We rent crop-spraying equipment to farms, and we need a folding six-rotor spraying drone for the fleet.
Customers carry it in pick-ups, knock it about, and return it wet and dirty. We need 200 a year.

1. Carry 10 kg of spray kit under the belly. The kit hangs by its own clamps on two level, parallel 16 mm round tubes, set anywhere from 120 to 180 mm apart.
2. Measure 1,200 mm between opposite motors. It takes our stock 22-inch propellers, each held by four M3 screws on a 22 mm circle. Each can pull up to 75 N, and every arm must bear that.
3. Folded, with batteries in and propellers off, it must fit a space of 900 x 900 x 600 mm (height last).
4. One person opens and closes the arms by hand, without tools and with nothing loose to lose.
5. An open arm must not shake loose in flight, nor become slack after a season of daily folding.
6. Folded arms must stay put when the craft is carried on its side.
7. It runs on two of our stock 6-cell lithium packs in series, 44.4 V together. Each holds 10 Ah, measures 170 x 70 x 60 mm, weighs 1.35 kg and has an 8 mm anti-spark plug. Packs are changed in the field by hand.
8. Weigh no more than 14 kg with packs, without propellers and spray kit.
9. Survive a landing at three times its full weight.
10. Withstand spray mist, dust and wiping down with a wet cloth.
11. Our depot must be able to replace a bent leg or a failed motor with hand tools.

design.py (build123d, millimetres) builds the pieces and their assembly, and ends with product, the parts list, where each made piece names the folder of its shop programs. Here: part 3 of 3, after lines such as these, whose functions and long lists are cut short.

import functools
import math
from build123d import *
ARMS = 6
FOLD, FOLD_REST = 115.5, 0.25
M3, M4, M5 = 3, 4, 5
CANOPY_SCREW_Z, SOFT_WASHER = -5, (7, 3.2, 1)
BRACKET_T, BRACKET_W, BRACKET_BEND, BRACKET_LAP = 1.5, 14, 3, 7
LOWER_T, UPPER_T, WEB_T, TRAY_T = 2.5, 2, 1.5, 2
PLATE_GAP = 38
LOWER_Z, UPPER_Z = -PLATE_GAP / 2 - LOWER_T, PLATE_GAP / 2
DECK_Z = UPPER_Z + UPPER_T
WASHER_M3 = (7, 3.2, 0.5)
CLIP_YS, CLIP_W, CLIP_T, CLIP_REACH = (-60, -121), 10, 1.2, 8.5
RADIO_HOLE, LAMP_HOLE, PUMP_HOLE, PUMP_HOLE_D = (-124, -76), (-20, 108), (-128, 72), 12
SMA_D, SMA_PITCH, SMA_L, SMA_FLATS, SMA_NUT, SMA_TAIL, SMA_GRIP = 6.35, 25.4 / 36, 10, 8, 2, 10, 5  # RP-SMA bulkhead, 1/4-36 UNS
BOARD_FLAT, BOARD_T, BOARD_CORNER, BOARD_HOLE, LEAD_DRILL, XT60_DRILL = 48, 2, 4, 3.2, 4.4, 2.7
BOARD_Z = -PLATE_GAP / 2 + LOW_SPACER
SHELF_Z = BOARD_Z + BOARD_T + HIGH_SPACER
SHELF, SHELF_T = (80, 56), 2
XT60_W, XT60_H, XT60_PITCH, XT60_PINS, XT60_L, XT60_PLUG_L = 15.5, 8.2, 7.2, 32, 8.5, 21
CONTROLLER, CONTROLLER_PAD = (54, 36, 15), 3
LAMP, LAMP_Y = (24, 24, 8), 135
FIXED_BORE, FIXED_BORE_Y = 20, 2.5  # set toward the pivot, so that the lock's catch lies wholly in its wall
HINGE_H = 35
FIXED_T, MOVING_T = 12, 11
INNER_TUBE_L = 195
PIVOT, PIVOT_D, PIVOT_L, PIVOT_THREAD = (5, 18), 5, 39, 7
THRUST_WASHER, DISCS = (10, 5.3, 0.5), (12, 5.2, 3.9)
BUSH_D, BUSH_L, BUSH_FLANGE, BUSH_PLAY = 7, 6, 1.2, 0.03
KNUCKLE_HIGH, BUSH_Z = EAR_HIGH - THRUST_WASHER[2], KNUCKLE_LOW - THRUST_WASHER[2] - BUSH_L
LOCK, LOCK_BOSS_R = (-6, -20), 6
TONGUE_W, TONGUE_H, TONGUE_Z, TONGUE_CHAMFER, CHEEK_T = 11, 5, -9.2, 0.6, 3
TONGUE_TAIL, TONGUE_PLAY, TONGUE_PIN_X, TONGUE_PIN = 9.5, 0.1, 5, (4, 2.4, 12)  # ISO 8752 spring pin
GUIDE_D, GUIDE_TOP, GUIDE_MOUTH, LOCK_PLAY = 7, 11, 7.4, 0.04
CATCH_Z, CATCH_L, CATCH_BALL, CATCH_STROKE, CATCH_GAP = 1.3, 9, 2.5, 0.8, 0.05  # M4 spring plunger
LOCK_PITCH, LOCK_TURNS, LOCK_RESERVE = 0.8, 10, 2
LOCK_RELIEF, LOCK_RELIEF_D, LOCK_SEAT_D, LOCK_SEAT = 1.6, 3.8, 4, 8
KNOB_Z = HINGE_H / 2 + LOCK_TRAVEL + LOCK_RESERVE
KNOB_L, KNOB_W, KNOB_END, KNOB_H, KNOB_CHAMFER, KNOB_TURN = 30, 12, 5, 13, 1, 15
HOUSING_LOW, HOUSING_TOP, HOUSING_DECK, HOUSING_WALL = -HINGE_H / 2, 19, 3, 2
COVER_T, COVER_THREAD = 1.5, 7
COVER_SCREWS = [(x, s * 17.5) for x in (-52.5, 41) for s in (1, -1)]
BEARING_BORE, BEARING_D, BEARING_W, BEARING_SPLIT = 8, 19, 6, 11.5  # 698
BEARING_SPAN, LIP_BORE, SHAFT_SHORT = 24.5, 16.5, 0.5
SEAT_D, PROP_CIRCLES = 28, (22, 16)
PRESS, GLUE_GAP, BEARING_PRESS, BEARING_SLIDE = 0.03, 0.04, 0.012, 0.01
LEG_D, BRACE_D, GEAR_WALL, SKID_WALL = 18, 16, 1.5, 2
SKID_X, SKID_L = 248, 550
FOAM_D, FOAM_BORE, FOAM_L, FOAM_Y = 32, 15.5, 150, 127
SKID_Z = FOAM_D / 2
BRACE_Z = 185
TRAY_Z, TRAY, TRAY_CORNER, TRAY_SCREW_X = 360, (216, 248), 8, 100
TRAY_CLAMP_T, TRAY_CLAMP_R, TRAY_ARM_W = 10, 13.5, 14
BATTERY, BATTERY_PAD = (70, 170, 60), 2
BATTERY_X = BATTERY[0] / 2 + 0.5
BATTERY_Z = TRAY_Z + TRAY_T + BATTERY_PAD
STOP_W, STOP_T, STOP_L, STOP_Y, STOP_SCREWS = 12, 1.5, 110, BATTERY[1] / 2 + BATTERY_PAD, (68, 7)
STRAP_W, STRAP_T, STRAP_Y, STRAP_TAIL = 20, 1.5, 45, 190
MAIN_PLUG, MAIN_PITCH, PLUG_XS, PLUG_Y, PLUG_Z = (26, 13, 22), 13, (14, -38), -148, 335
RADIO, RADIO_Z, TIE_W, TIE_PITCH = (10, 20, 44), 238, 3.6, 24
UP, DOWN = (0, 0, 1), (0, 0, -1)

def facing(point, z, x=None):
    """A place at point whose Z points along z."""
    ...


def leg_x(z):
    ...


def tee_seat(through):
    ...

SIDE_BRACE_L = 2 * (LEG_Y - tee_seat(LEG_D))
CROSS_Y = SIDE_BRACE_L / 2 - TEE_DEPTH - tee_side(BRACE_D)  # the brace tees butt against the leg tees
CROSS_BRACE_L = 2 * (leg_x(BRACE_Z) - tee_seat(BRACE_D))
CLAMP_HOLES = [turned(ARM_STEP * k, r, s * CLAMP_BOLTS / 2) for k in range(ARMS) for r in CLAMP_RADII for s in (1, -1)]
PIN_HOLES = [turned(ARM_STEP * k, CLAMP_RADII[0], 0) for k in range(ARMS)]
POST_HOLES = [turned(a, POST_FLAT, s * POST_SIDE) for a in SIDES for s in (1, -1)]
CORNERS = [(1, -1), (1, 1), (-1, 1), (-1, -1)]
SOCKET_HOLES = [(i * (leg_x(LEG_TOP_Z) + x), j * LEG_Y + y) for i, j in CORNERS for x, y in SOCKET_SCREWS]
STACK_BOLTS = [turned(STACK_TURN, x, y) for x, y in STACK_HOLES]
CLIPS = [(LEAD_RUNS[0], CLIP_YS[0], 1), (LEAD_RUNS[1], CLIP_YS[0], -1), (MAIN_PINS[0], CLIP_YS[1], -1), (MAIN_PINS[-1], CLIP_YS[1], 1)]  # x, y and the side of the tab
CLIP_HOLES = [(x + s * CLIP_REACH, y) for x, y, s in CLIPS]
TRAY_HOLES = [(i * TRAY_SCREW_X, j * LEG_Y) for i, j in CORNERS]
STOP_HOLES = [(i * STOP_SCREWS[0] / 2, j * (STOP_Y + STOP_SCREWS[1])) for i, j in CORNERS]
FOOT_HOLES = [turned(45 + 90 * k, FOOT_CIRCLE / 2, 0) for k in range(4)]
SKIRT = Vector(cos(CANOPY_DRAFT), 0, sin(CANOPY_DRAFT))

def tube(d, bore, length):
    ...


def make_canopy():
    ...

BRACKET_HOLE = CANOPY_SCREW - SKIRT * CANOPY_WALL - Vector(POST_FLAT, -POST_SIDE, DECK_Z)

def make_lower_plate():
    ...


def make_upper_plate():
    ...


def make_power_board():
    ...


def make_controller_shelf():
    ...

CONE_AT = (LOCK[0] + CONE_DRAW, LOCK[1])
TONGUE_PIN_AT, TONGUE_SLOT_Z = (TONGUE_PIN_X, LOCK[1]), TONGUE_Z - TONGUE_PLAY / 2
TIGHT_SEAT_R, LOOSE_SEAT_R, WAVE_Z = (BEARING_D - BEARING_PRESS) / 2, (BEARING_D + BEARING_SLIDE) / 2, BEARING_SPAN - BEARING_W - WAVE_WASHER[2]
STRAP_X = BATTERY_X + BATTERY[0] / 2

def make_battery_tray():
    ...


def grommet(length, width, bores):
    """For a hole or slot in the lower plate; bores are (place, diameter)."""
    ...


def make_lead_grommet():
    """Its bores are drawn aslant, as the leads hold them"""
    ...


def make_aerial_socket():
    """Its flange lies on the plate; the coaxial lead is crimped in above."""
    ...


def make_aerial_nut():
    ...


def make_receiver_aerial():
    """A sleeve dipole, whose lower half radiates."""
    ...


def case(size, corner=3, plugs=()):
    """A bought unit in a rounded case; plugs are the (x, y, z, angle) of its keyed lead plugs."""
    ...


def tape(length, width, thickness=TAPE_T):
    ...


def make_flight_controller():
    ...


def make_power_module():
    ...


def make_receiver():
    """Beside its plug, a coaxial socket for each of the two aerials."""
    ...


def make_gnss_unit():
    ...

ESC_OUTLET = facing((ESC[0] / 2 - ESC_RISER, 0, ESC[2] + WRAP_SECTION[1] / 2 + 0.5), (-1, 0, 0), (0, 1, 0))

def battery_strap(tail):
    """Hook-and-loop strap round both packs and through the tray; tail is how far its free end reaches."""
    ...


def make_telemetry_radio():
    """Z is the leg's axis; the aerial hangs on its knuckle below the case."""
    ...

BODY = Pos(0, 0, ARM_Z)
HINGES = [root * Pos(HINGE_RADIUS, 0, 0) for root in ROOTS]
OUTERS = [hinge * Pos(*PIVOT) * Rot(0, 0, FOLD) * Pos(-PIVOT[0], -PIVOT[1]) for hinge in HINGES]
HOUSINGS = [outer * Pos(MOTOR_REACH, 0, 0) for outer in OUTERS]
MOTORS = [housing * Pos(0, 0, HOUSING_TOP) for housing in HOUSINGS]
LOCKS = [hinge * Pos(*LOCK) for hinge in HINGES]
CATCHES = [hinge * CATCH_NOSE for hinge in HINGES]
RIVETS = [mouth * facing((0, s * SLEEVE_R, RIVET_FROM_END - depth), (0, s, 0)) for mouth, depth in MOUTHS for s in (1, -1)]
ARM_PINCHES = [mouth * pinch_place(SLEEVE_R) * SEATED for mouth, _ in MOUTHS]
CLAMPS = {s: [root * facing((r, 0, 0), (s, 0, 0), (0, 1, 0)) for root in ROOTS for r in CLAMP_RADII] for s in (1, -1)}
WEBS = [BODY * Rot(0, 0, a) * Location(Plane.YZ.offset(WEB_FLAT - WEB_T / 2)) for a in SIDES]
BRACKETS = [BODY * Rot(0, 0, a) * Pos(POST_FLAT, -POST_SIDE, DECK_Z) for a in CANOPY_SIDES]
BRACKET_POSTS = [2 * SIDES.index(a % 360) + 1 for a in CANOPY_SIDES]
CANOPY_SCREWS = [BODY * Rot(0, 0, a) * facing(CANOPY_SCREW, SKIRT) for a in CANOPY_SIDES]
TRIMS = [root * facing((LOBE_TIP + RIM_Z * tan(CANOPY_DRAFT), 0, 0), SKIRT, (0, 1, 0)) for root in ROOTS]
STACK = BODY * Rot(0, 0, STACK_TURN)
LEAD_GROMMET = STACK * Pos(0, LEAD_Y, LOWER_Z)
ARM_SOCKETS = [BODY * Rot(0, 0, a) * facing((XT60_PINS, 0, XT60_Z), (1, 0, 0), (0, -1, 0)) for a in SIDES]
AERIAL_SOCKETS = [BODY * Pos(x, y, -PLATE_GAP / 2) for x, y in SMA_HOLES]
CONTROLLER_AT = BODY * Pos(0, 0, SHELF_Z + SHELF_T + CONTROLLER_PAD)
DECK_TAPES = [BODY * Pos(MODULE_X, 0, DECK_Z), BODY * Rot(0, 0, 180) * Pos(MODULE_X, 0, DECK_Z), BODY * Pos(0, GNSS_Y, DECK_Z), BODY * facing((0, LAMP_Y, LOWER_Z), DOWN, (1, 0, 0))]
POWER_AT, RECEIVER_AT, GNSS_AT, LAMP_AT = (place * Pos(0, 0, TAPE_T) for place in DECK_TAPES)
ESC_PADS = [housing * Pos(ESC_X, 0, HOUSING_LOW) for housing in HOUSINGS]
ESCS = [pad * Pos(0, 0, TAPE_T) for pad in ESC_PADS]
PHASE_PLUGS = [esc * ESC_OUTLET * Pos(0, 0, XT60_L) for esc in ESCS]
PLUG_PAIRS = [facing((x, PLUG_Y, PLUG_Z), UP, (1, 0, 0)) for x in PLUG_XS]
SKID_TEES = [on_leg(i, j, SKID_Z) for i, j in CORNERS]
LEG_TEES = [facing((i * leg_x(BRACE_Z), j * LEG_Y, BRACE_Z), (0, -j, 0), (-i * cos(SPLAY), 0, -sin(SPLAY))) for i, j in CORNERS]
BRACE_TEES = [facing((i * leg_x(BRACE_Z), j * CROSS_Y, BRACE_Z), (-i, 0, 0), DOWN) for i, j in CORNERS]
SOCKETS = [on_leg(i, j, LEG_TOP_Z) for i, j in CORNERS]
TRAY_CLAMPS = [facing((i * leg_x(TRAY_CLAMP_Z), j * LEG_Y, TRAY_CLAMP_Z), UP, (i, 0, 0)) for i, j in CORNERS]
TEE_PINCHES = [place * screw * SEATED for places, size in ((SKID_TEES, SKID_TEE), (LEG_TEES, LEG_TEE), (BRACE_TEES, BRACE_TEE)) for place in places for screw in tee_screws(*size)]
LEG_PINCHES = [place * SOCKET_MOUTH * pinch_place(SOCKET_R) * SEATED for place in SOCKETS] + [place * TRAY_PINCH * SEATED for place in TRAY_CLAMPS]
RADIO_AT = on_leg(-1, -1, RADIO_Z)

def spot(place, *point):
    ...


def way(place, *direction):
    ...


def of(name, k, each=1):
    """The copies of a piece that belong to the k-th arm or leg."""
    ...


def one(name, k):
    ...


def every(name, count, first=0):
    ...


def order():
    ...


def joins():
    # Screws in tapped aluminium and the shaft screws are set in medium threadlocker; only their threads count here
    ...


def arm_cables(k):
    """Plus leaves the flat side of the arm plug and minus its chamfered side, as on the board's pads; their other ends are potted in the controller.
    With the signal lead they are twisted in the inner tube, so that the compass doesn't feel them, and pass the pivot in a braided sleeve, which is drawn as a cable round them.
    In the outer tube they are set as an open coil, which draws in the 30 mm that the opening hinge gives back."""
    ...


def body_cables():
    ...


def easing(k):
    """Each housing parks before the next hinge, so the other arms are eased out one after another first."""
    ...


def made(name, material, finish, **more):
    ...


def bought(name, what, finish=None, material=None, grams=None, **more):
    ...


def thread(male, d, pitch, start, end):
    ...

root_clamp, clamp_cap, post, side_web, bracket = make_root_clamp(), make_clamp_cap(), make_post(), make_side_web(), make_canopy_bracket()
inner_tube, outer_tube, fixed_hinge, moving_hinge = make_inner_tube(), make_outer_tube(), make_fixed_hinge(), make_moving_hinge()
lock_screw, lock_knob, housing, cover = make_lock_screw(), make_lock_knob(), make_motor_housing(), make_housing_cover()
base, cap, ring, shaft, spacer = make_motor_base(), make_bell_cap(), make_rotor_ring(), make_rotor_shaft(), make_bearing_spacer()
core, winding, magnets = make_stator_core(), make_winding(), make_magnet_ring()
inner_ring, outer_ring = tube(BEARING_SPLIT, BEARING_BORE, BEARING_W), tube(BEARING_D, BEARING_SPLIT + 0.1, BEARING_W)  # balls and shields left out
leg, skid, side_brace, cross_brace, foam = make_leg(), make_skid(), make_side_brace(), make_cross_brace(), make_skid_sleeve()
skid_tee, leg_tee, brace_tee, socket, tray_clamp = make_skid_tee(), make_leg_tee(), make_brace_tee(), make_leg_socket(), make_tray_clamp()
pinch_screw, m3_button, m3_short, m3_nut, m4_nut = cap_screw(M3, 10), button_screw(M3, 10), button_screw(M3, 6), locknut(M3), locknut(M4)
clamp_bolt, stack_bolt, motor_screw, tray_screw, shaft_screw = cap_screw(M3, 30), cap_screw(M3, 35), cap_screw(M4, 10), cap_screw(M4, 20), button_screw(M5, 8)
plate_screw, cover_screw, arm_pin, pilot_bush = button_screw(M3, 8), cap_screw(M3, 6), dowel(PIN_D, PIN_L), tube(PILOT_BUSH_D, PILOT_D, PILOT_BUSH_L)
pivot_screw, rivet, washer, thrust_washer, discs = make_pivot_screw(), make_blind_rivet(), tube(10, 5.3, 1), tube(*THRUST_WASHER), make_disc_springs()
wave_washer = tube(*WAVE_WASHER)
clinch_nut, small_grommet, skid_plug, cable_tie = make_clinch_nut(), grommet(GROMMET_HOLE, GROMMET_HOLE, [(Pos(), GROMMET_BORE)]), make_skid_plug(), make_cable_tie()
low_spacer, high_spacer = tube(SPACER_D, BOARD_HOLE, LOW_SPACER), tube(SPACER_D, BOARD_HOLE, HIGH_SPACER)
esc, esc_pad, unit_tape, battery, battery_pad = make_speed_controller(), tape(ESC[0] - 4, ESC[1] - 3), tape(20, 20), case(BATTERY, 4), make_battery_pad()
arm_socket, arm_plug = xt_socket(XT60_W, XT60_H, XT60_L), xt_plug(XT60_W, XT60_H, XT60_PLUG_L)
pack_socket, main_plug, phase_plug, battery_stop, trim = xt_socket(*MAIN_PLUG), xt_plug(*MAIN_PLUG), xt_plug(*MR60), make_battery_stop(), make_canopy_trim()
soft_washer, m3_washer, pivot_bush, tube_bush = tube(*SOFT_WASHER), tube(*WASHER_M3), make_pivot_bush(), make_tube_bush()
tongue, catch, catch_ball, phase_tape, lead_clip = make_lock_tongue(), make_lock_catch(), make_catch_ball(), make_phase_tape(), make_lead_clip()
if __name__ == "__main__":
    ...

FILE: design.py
    tongue_pin = tube(TONGUE_PIN[0] + PRESS, *TONGUE_PIN[1:])  # its slit is left out
    aerial_socket, aerial_nut, aerial = make_aerial_socket(), make_aerial_nut(), make_receiver_aerial()
    stop_pad = tape(STOP_L, STOP_W, BATTERY_PAD)
    ALONG_X = facing((0, 0, 0), (1, 0, 0), DOWN)

    assembly = Compound(children=[
        BODY * Pos(0, 0, LOWER_Z) * make_lower_plate(),  # Lower plate-1
        BODY * Pos(0, 0, UPPER_Z) * make_upper_plate(),  # Upper plate-1
        BODY * make_canopy(),  # Canopy-1
        *[place * trim for place in TRIMS],  # Canopy trim
        *[place * bracket for place in BRACKETS],  # Canopy bracket
        *[place * facing(BRACKET_HOLE - SKIRT * BRACKET_T, -SKIRT) * clinch_nut for place in BRACKETS],  # Clinch nut
        *[place * soft_washer for place in CANOPY_SCREWS],  # Canopy washer
        *[place * Pos(0, 0, SOFT_WASHER[2]) * m3_short for place in CANOPY_SCREWS],  # Canopy screw
        *[place * side_web for place in WEBS],  # Side web
        *[place * root_clamp for place in CLAMPS[-1]],  # Root clamp
        *[place * clamp_cap for place in CLAMPS[1]],  # Clamp cap
        *[BODY * Pos(x, y, LOWER_Z) * arm_pin for x, y in PIN_HOLES],  # Arm pin

        *[BODY * facing((x, y, LOWER_Z), DOWN) * clamp_bolt for x, y in CLAMP_HOLES],  # Clamp bolt
        *[BODY * Pos(x, y, DECK_Z) * plate_screw for x, y in CLAMP_HOLES],  # Plate screw
        *[BODY * facing((x, y, LOWER_Z), DOWN) * m3_washer for x, y in STACK_BOLTS],  # Plate washer
        *[BODY * facing((x, y, LOWER_Z - WASHER_M3[2]), DOWN) * m3_nut for x, y in STACK_BOLTS],  # Locknut M3
        *[BODY * Pos(x, y, -PLATE_GAP / 2) * post for x, y in POST_HOLES],  # Post
        *[BODY * facing((x, y, LOWER_Z), DOWN) * m3_button for x, y in POST_HOLES],  # Post screw
        *[BODY * Pos(x, y, DECK_Z + BRACKET_T * (k in BRACKET_POSTS)) * m3_button for k, (x, y) in enumerate(POST_HOLES)],  # Post screw
        *[BODY * Pos(x, y, LOWER_Z) * small_grommet for x, y in (RADIO_HOLE, LAMP_HOLE)],  # Grommet
        LEAD_GROMMET * make_lead_grommet(),  # Lead grommet-1
        BODY * Pos(*PUMP_HOLE, LOWER_Z) * grommet(PUMP_HOLE_D, PUMP_HOLE_D, []),  # Pump grommet-1

        *[BODY * Pos(x, y, -PLATE_GAP / 2) * low_spacer for x, y in STACK_BOLTS],  # Short spacer
        STACK * Pos(0, 0, BOARD_Z) * make_power_board(),  # Power board-1
        *[place * arm_socket for place in ARM_SOCKETS],  # Arm socket
        *[place * Pos(0, 0, XT60_L) * arm_plug for place in ARM_SOCKETS],  # Arm plug
        *[BODY * Pos(x, y, BOARD_Z + BOARD_T) * high_spacer for x, y in STACK_BOLTS],  # Long spacer
        STACK * Pos(0, 0, SHELF_Z) * make_controller_shelf(),  # Controller shelf-1
        *[BODY * Pos(x, y, SHELF_Z + SHELF_T) * stack_bolt for x, y in STACK_BOLTS],  # Stack bolt
        CONTROLLER_AT * Pos(0, 0, -CONTROLLER_PAD) * tape(CONTROLLER[0] - 6, CONTROLLER[1] - 6, CONTROLLER_PAD),  # Damping pad-1
        CONTROLLER_AT * make_flight_controller(),  # Flight controller-1
        *[place * unit_tape for place in DECK_TAPES],  # Foam tape
        POWER_AT * make_power_module(),  # Power module-1
        RECEIVER_AT * make_receiver(),  # Receiver-1
        *[place * aerial_socket for place in AERIAL_SOCKETS],  # Aerial socket
        *[place * Pos(0, 0, -LOWER_T - SMA_NUT) * aerial_nut for place in AERIAL_SOCKETS],  # Aerial nut
        *[place * Pos(0, 0, SMA_GRIP - SMA_L) * aerial for place in AERIAL_SOCKETS],  # Receiver aerial
        GNSS_AT * make_gnss_unit(),  # Satellite unit-1
        LAMP_AT * case(LAMP),  # Status lamp-1

        *[place * Pos(-FIXED_T - INNER_TUBE_L, 0, 0) * ALONG_X * inner_tube for place in HINGES],  # Inner tube
        *[place * Pos(-FIXED_T - INNER_TUBE_L, 0, 0) * ALONG_X * tube_bush for place in HINGES],  # Tube bush
        *[place * fixed_hinge for place in HINGES],  # Fixed hinge half
        *[place * moving_hinge for place in OUTERS],  # Moving hinge half
        *[place * Pos(*PIVOT, BUSH_Z) * pivot_bush for place in HINGES],  # Pivot bush
        *[place * Pos(*PIVOT, HINGE_H / 2) * pivot_screw for place in HINGES],  # Pivot screw
        *[place * Pos(*PIVOT, z) * thrust_washer for place in OUTERS for z in (BUSH_Z + BUSH_L, KNUCKLE_HIGH)],  # Thrust washer
        *[place * facing((*PIVOT, BUSH_Z), DOWN) * discs for place in HINGES],  # Disc springs
        *[place * facing((*PIVOT, BUSH_Z - DISCS[2]), DOWN) * m4_nut for place in HINGES],  # Pivot nut
        *[place * Rot(0, 0, 90) * lock_screw for place in LOCKS],  # Lock screw
        *[place * Pos(0, 0, KNOB_Z) * Rot(0, 0, KNOB_TURN) * lock_knob for place in LOCKS],  # Lock knob
        *[place * catch for place in CATCHES],  # Lock catch
        *[place * Pos(0, 0, CATCH_STROKE - CATCH_BALL / 2) * catch_ball for place in CATCHES],  # Catch ball
        *[place * Pos(*CONE_AT, TONGUE_Z) * tongue for place in OUTERS],  # Lock tongue
        *[place * Pos(*TONGUE_PIN_AT, TONGUE_Z + (TONGUE_H - TONGUE_PIN[2]) / 2) * tongue_pin for place in OUTERS],  # Tongue pin
        *[place * Pos(*LOCK, -HINGE_H / 2) * pilot_bush for place in HINGES],  # Pilot bush
        *[place * Pos(MOVING_T, 0, 0) * ALONG_X * outer_tube for place in OUTERS],  # Outer tube
        *[place * housing for place in HOUSINGS],  # Motor housing
        *[place * pinch_screw for place in ARM_PINCHES],  # Arm pinch screw
        *[place * rivet for place in RIVETS],  # Blind rivet
        *[place * Pos(0, 0, HOUSING_LOW - COVER_T) * cover for place in HOUSINGS],  # Housing cover
        *[place * facing((x, y, HOUSING_LOW - COVER_T), DOWN) * cover_screw for place in HOUSINGS for x, y in COVER_SCREWS],  # Cover screw
        *[place * esc_pad for place in ESC_PADS],  # Thermal pad
        *[place * esc for place in ESCS],  # Speed controller
        *[place * phase_plug for place in PHASE_PLUGS],  # Phase plug
        *[place * ESC_OUTLET * phase_tape for place in ESCS],  # Phase tape

        *[place * base for place in MOTORS],  # Motor base
        *[place * facing((x, y, -HOUSING_DECK), DOWN) * motor_screw for place in MOTORS for x, y in FOOT_HOLES],  # Motor screw
        *[place * core for place in MOTORS],  # Stator core
        *[place * winding for place in MOTORS],  # Stator winding
        *[place * Pos(0, 0, z) * outer_ring for place in MOTORS for z in (0, BEARING_SPAN - BEARING_W)],  # Bearing outer ring
        *[place * Pos(0, 0, z) * inner_ring for place in MOTORS for z in (0, BEARING_SPAN - BEARING_W)],  # Bearing inner ring
        *[place * Pos(0, 0, BEARING_W) * spacer for place in MOTORS],  # Bearing spacer
        *[place * Pos(0, 0, WAVE_Z) * wave_washer for place in MOTORS],  # Wave washer
        *[place * shaft for place in MOTORS],  # Rotor shaft
        *[place * cap for place in MOTORS],  # Bell cap
        *[place * ring for place in MOTORS],  # Rotor ring
        *[place * magnets for place in MOTORS],  # Rotor magnets
        *[place * Pos(0, 0, -1) * washer for place in MOTORS],  # Shaft washer
        *[place * facing((0, 0, -1), DOWN) * shaft_screw for place in MOTORS],  # Shaft screw

        *[place * socket for place in SOCKETS],  # Leg socket
        *[BODY * Pos(x, y, -PLATE_GAP / 2) * m3_button for x, y in SOCKET_HOLES],  # Socket screw
        *[place * Pos(0, 0, tee_seat(BRACE_D)) * leg for place in SKID_TEES],  # Leg
        *[facing((i * SKID_X, -SKID_L / 2, SKID_Z), (0, 1, 0)) * skid for i in (1, -1)],  # Skid
        *[facing((i * SKID_X, j * FOAM_Y, SKID_Z), (0, j, 0)) * foam for i, j in CORNERS],  # Skid sleeve
        *[facing((i * SKID_X, j * SKID_L / 2, SKID_Z), (0, j, 0)) * skid_plug for i, j in CORNERS],  # Skid plug
        *[facing((i * leg_x(BRACE_Z), -SIDE_BRACE_L / 2, BRACE_Z), (0, 1, 0)) * side_brace for i in (1, -1)],  # Side brace
        *[facing((-CROSS_BRACE_L / 2, j * CROSS_Y, BRACE_Z), (1, 0, 0)) * cross_brace for j in (-1, 1)],  # Cross brace
        *[place * skid_tee for place in SKID_TEES],  # Skid tee
        *[place * leg_tee for place in LEG_TEES],  # Leg tee
        *[place * brace_tee for place in BRACE_TEES],  # Brace tee
        *[place * pinch_screw for place in TEE_PINCHES],  # Tee screw
        *[place * tray_clamp for place in TRAY_CLAMPS],  # Tray clamp
        *[place * pinch_screw for place in LEG_PINCHES],  # Leg pinch screw
        Pos(0, 0, TRAY_Z) * make_battery_tray(),  # Battery tray-1
        *[facing((x, y, TRAY_Z - TRAY_CLAMP_T), DOWN) * tray_screw for x, y in TRAY_HOLES],  # Tray screw
        *[Pos(x, y, TRAY_Z + TRAY_T) * m4_nut for x, y in TRAY_HOLES],  # Tray nut
        *[Rot(0, 0, angle) * Pos(0, STOP_Y, TRAY_Z + TRAY_T) * battery_stop for angle in (180, 0)],  # Battery stop
        *[Rot(0, 0, angle) * facing((0, STOP_Y, TRAY_Z + TRAY_T + STOP_W / 2), (0, -1, 0), (1, 0, 0)) * stop_pad for angle in (180, 0)],  # Stop pad
        *[Pos(x, y, TRAY_Z + TRAY_T + STOP_T) * m3_button for x, y in STOP_HOLES],  # Stop screw
        *[facing((x, y, TRAY_Z), DOWN) * m3_nut for x, y in STOP_HOLES],  # Locknut M3
        *[Pos(0, j * STRAP_Y, TRAY_Z + TRAY_T) * battery_pad for j in (-1, 1)],  # Battery pad
        *[Pos(i * BATTERY_X, 0, BATTERY_Z) * battery for i in (1, -1)],  # Battery
        Pos(0, -STRAP_Y, TRAY_Z) * battery_strap(STRAP_TAIL),  # Front strap-1
        Pos(0, STRAP_Y, TRAY_Z) * battery_strap(STRAP_X - 10),  # Rear strap-1
        *[place * Pos(0, 0, -MAIN_PLUG[2]) * pack_socket for place in PLUG_PAIRS],  # Battery socket
        *[place * main_plug for place in PLUG_PAIRS],  # Main plug
        *[BODY * Pos(x, y, LOWER_Z) * Rot(0, 0, 90 - 90 * s) * lead_clip for x, y, s in CLIPS],  # Lead clip
        *[BODY * facing((x, y, LOWER_Z - 2 * CLIP_T), DOWN) * m3_button for x, y in CLIP_HOLES],  # Clip screw
        *[BODY * Pos(x, y, -PLATE_GAP / 2) * m3_nut for x, y in CLIP_HOLES],  # Locknut M3
        RADIO_AT * make_telemetry_radio(),  # Telemetry radio-1
        *[RADIO_AT * Pos(0, 0, s * TIE_PITCH / 2) * cable_tie for s in (1, -1)],  # Cable tie
    ])

    ALU, SHEET, LAMINATE, STAINLESS = "aluminium 6061-T6", "aluminium 5052-H32", "phenolic laminate", "stainless steel 303"
    BLACK, CARBON, PLASTIC, RUBBER, STEEL = "#1c1c1d anodised aluminium", "#202022 plastic", "black plastic", "black rubber", "stainless steel"
    HARD_STAINLESS, SPRING_STAINLESS, BLACK_ZINC, BLACKENED = "stainless steel 420", "stainless spring steel 301", "#242426 zinc steel", "blackened steel"
    STATOR = "wound stator 6215, 24 slots, 170 rpm/V, 44.4 V 1600 W"
    PLUNGER = "spring plunger M4 x 9 with ball 2.5, stroke 0.8, heavy spring 12 to 22 N"
    ON_ARM = {"Moving hinge half": 1, "Outer tube": 1, "Motor housing": 1, "Housing cover": 1, "Cover screw": 4, "Thermal pad": 1, "Speed controller": 1, "Phase plug": 1, "Phase tape": 1,
              "Lock tongue": 1, "Tongue pin": 1, "Thrust washer": 2, "Motor base": 1, "Motor screw": 4, "Stator core": 1, "Stator winding": 1, "Bearing outer ring": 2, "Wave washer": 1}
    ON_ROTOR = {"Bell cap": 1, "Rotor ring": 1, "Rotor magnets": 1, "Rotor shaft": 1, "Bearing inner ring": 2, "Bearing spacer": 1, "Shaft washer": 1, "Shaft screw": 1}
    NUMBERS = range(1, ARMS + 1)
    LOCKED = -360 * LOCK_TURNS

    product = {
        "name": "Folding agricultural hexacopter, 1200 mm",
        "yearly": 200,
        "pieces": {name: piece for entry in [
            made("Canopy", "ASA", "#ecebe6 plastic"),
            made("Controller shelf", LAMINATE, CARBON),
            *[made(name, ALU, BLACK) for name in ("Lower plate", "Upper plate", "Side web", "Battery tray", "Battery stop", "Clamp cap")],
            *[made(name, SHEET, BLACK) for name in ("Canopy bracket", "Housing cover")],
            *[made(name, ALU, BLACK) for name in ("Root clamp", "Inner tube", "Outer tube", "Moving hinge half", "Lock knob", "Motor housing", "Motor base", "Bell cap",
                                                  "Leg socket", "Leg", "Skid", "Side brace", "Cross brace", "Skid tee", "Leg tee", "Brace tee", "Tray clamp")],
            made("Fixed hinge half", ALU, BLACK, threads=[thread(False, M5, LOCK_PITCH, (*LOCK, HINGE_H / 2), (*LOCK, GUIDE_TOP)),
                                                          thread(False, M4, 0.7, (LOCK[0], FIXED_BORE_Y - FIXED_BORE / 2, CATCH_Z), (LOCK[0], LOCK[1] + GUIDE_D / 2, CATCH_Z))]),
            made("Lock tongue", HARD_STAINLESS, BLACKENED),
            made("Lock screw", HARD_STAINLESS, BLACKENED, threads=[thread(True, M5, LOCK_PITCH, (0, 0, KNOB_Z), (0, 0, GUIDE_TOP + LOCK_RELIEF))]),
            made("Post", ALU, "#b3161c anodised aluminium"),
            made("Bearing spacer", ALU, "aluminium"),
            *[made(name, STAINLESS, STEEL) for name in ("Rotor shaft", "Pivot bush")],
            made("Rotor ring", "mild steel S235", "#1c1c1d paint"),
            made("Skid sleeve", "foam", "#28282a rubber"),
            made("Battery pad", "foam", RUBBER),
            made("Power board", "FR4", "green plastic"),
            *[bought(name, "ISO4762 M3x10", BLACK_ZINC) for name in ("Arm pinch screw", "Tee screw", "Leg pinch screw")],
            *[bought(name, "ISO7380 M3x10", BLACK_ZINC) for name in ("Post screw", "Socket screw", "Stop screw", "Clip screw")],
            bought("Canopy screw", "ISO7380 M3x6", BLACK_ZINC), bought("Plate screw", "ISO7380 M3x8", BLACK_ZINC), bought("Cover screw", "ISO4762 M3x6", BLACK_ZINC),
            bought("Canopy trim", "self-adhesive rubber angle profile 4 x 3.5, 100 long", RUBBER, "rubber EPDM", 1.2),
            bought("Canopy washer", "rubber washer 7 x 3.2 x 1", RUBBER, "rubber EPDM", 0.1),
            *[bought(name, "ISO10511 M4") for name in ("Pivot nut", "Tray nut")],
            bought("Clamp bolt", "ISO4762 M3x30", BLACK_ZINC), bought("Stack bolt", "ISO4762 M3x35", BLACK_ZINC), bought("Plate washer", "ISO7089 M3"),
            bought("Locknut M3", "ISO10511 M3"), bought("Clinch nut", "CLINCH M3"), bought("Arm pin", "ISO2338 3x8"),
            bought("Motor screw", "ISO4762 M4x10", BLACK_ZINC), bought("Tray screw", "ISO4762 M4x20", BLACK_ZINC), bought("Shaft screw", "ISO7380 M5x8", BLACK_ZINC),
            bought("Shaft washer", "ISO7089 M5"), bought("Bearing outer ring", "BEARING 698"), bought("Bearing inner ring", "BEARING 698"),
            bought("Wave washer", "bearing preload wave spring 18.8 x 15.8, free height 2.2, 40 N at 1", STEEL, SPRING_STAINLESS, 0.2),
            bought("Tube bush", "split cable grommet 28, for two leads of 4 and one of 2", RUBBER, "rubber EPDM", 5),
            bought("Thrust washer", "phenolic friction washer 10 x 5.3 x 0.5", "#4a2e1c plastic", LAMINATE, 0.05),
            bought("Disc springs", "stack of six disc springs DIN 2093 12 x 5.2 x 0.6, free height 4.3, 1100 N at 3.9", STEEL, SPRING_STAINLESS, 2.6),
            bought("Lock catch", PLUNGER, STEEL, STAINLESS, 0.5, threads=[thread(True, M4, 0.7, (0, 0, -CATCH_L), (0, 0, 0))]), bought("Catch ball", PLUNGER, STEEL, HARD_STAINLESS, 0.06),
            bought("Tongue pin", "spring pin ISO 8752 4 x 12, stainless", STEEL, SPRING_STAINLESS, 0.7), bought("Pilot bush", "drill bush DIN 179 A 4.1 x 8, 8 n6 outside, hardened", STEEL, HARD_STAINLESS, 2.3),
            bought("Pivot screw", "slotted shoulder screw 5 x 39, M4, hardened", STEEL, HARD_STAINLESS, 7, threads=[thread(True, M4, 0.7, (0, 0, -PIVOT_L), (0, 0, -PIVOT_L - PIVOT_THREAD))]),
            bought("Blind rivet", "blind rivet ISO 15977 3.2 x 6", "aluminium", SHEET, 0.3, set=True),
            bought("Grommet", "grommet 9 x 6 for 2.5 mm sheet", RUBBER, "rubber EPDM", 0.4), bought("Pump grommet", "blind grommet 12 for 2.5 mm sheet", RUBBER, "rubber EPDM", 0.8),
            bought("Lead grommet", "split oval grommet 46 x 18 for 2.5 mm sheet, for two leads of 6", RUBBER, "rubber EPDM", 5),
            bought("Short spacer", "nylon spacer 6 x 3.2 x 6", "white plastic", "PA6", 0.2), bought("Long spacer", "nylon spacer 6 x 3.2 x 15", "white plastic", "PA6", 0.4),
            bought("Skid plug", "rubber tube plug 16", RUBBER, "rubber EPDM", 1),
            bought("Stator core", STATOR, "#2e6b4a paint", "electrical steel M270-35A", 120), bought("Stator winding", STATOR, "copper", "copper", 60),
            bought("Rotor magnets", "rotor magnet set for a 6215 motor, 28 poles in a spacer cage, N42SH", "nickel", "NdFeB", 38),
            bought("Speed controller", "sensorless speed controller 80 A, 22 to 60 V, potted to IP67, with 12 AWG supply leads and signal lead potted in, and MR60 outlet", "#34363a paint", ALU, 95),
            bought("Thermal pad", "adhesive thermal pad 66 x 30 x 1", "grey rubber", "silicone", 4),
            bought("Arm socket", "XT60PW-F board socket 60 A", "yellow plastic", "PA6", 5), bought("Arm plug", "XT60 plug 60 A", "yellow plastic", "PA6", 4),
            bought("Phase plug", "MR60 three-pole plug 60 A", PLASTIC, "PA6", 4), bought("Phase tape", "self-fusing silicone tape 25 x 0.5, 180 long", RUBBER, "silicone", 2.6),
            bought("Lead clip", "nylon P-clip 6", PLASTIC, "PA6", 0.6),
            bought("Battery socket", "QS8-S anti-spark socket, 8 mm contacts, 150 A, 300 A peak", "#e8a53a plastic", "PA6", 18), bought("Main plug", "QS8 plug, 8 mm contacts, 150 A, 300 A peak", "#e8a53a plastic", "PA6", 16),
            bought("Battery", "lithium polymer battery 6S 22.2 V 10 Ah 25C with protection and thermistor", PLASTIC, "PVC", 1350),
            bought("Front strap", "hook-and-loop strap 20 x 600", RUBBER, "fabric", 12), bought("Rear strap", "hook-and-loop strap 20 x 480", RUBBER, "fabric", 10),
            bought("Flight controller", "flight controller with gyroscopes, accelerometers and barometer, 5 V 3 W", "#3a3d42 paint", ALU, 65),
            bought("Power module", "power module 20 to 60 V in, 5 V 3 A out", "#3a3d42 paint", ALU, 40),
            bought("Receiver", "radio receiver 2.4 GHz with two aerial inputs, 5 V 0.5 W", PLASTIC, "ABS", 15),
            bought("Aerial socket", "RP-SMA bulkhead socket on an RG178 lead", "nickel", "brass C360", 3, threads=[thread(True, SMA_D, SMA_PITCH, (0, 0, 0), (0, 0, -SMA_L))]),
            bought("Aerial nut", "nut 1/4-36 for an SMA bulkhead", "nickel", "brass C360", 0.4, threads=[thread(False, SMA_D, SMA_PITCH, (0, 0, SMA_NUT), (0, 0, 0))]),
            bought("Receiver aerial", "sleeve dipole 2.4 GHz, 2 dBi, 110 long, RP-SMA", PLASTIC, "TPU", 8, threads=[thread(False, SMA_D, SMA_PITCH, (0, 0, 0), (0, 0, -SMA_GRIP))]),
            bought("Satellite unit", "satellite receiver with compass, 5 V 0.5 W", PLASTIC, "ABS", 35),
            bought("Status lamp", "status LED module 5 V 0.5 W", "white plastic", "PC", 10),
            bought("Telemetry radio", "telemetry radio 915 MHz with aerial, 5 V 0.5 W", PLASTIC, "ABS", 25),
            bought("Damping pad", "adhesive damping foam 48 x 30 x 3", "grey rubber", "foam", 1), bought("Foam tape", "double-sided foam tape 20 x 20 x 1", "grey rubber", "foam", 0.2),
            bought("Stop pad", "adhesive foam strip 110 x 12 x 2", RUBBER, "foam", 0.4), bought("Cable tie", "cable tie 3.6 x 150", PLASTIC, "PA6", 0.5),
        ] for name, piece in entry.items()},
        "bodies": {
            "frame": [],
            **{f"arm {k + 1}": [copy for name, each in ON_ARM.items() for copy in of(name, k, each)] + of("Arm pinch screw", k, 3)[1:] + of("Blind rivet", k, 6)[2:] for k in range(ARMS)},
            **{f"bell {k + 1}": [copy for name, each in ON_ROTOR.items() for copy in of(name, k, each)] for k in range(ARMS)},
            **{f"knob {k + 1}": [one("Lock screw", k), one("Lock knob", k)] for k in range(ARMS)},
            **{f"ball {k + 1}": [one("Catch ball", k)] for k in range(ARMS)},
        },
        "joins": joins(),
        # The pivot's locknut sets the disc springs to 1100 N: on two faces of 3.9 mm radius at a friction of 0.3 that is 2.6 N m, against 2.1 N m of a folded arm's weight at 1 g.
        # Flight pulls on a tongue with 503 N at most. Hand tight, at 1.5 N m, the lock draws it in with 1180 N greased and 610 N dry; tongue, pin and jaws bear the 2000 N of 2.5 N m.
        # The cone takes up 0.8 mm of tolerance and wear in 1.4 mm of travel, and the knob has 2 mm left.
        # The catch clicks into the flutes over the last turn and holds 0.07 N m; the 503 N could turn the screw back with 0.04 N m, if it had no friction at all.
        # Folded, each housing rests on the next arm's tongue, between 0.25 and 0.7 degrees as that arm stands; the nearer is listed
        "joints": [joint for k in range(ARMS) for joint in (
            {"name": f"fold {k + 1}", "type": "hinge", "on": "frame", "moves": f"arm {k + 1}", "at": spot(HINGES[k], *PIVOT, 0), "axis": UP, "range": [-FOLD, FOLD_REST],
             "after": easing(k), "holds_by": [of("Thrust washer", k, 2)[1], one("Fixed hinge half", k)]},
            {"name": f"lock {k + 1}", "type": "screw", "on": "frame", "moves": f"knob {k + 1}", "at": spot(LOCKS[k], 0, 0, 0), "axis": UP, "pitch": LOCK_PITCH, "range": [LOCKED, 0],
             "after": {**easing(k), f"fold {k + 1}": -FOLD}},
            {"name": f"catch {k + 1}", "type": "slide", "on": "frame", "moves": f"ball {k + 1}", "at": spot(CATCHES[k], 0, 0, 0), "axis": way(CATCHES[k], *DOWN), "range": [0, CATCH_STROKE]},
            {"name": f"rotor {k + 1}", "type": "hinge", "on": f"arm {k + 1}", "moves": f"bell {k + 1}", "at": spot(MOTORS[k], 0, 0, 0), "axis": UP})],
        "stops": [stop for k in range(ARMS) for stop in (
            {"joint": f"fold {k + 1}", "at": -FOLD, "between": [one("Moving hinge half", k), one("Fixed hinge half", k)]},
            {"joint": f"fold {k + 1}", "at": FOLD_REST, "between": [one("Motor housing", k), one("Lock tongue", (k + 1) % ARMS)]},
            {"joint": f"lock {k + 1}", "at": LOCKED, "between": [one("Lock screw", k), one("Lock tongue", k)]},
            {"joint": f"lock {k + 1}", "at": 0, "between": [one("Lock screw", k), one("Fixed hinge half", k)]})],
        "followers": [{"joint": f"catch {k + 1}", "between": [one("Catch ball", k), one("Lock screw", k)], "toward": -1} for k in range(ARMS)],
        # 170 rpm/V gives 0.056 N m/A: 1.2 N m at 21 A, 2 N m at 36 A, and 7550 rpm at 44.4 V.
        "drives": [{"joint": f"rotor {k + 1}", "by": [one("Stator core", k), one("Rotor magnets", k)], "rated": 1.2, "peak": 2, "speed": 7550 * 6} for k in range(ARMS)],
        "tools": [{"on": "Cross brace-1", "at": [0, 0, BRACE_Z], "payload_kg": 10}],
        "balances": True,
        "carries": [{"on": every("Cross brace", 2), "newtons": 100}],
        # Rail 44.4 V; 90 A in loaded hover, 126 A at rated torque, 216 A at the peak: two 6S packs of 250 A in series, each through its QS8 (the hard disconnect); 8 AWG silicone leads to the power board.
        #   The flight supply has no fuse, since an open one would drop the craft.
        #   Each motor: power board, XT60, the 80 A speed controller's own two 12 AWG leads through the arm, taped MR60, three phase wires; 36 A at the peak.
        #   Spray kit: the board's spare XT30 behind a 5 A fuse feeds its pump, two free ports of the flight controller switch the pump and read the flow; their leads pass the blind grommet.
        # Rail 5 V, 3 A: from the power module, which the board feeds through a 2 A fuse, to the flight controller.
        #   The flight controller feeds and reads receiver, satellite unit, status lamp and telemetry radio, a lead each, and reads the board's voltage divider.
        #   The receiver listens on the better of two aerials, which hang under the lower plate on either side of the packs, a coaxial lead each.
        #   The flight controller's six outputs run through the arms to the speed controllers, which cut the drive when disarmed or when the signal fails. No brakes, encoders or fans.
        "cables": [lead for k in range(ARMS) for lead in arm_cables(k)] + body_cables(),
        "order": order(),
        "show": [
            {"move": {f"fold {n}": -FOLD for n in NUMBERS}, "seconds": 2},
            {"move": {f"lock {n}": LOCKED for n in NUMBERS}, "seconds": 1},
            {"move": {f"rotor {n}": 2880 * (-1) ** n for n in NUMBERS}, "seconds": 3, "steady": True},
        ],
        "spec": {"grams": 11000, "volts": 44.4, "watts": 4000, "loads": [{"on": "Bell cap-1", "newtons": 75, "way": UP}, {"joint": "lock 1", "newton_metres": 1.5}],
                 "mates": [["Bell cap-1", f"PCD {PROP_CIRCLES[0]}"]]},
    }
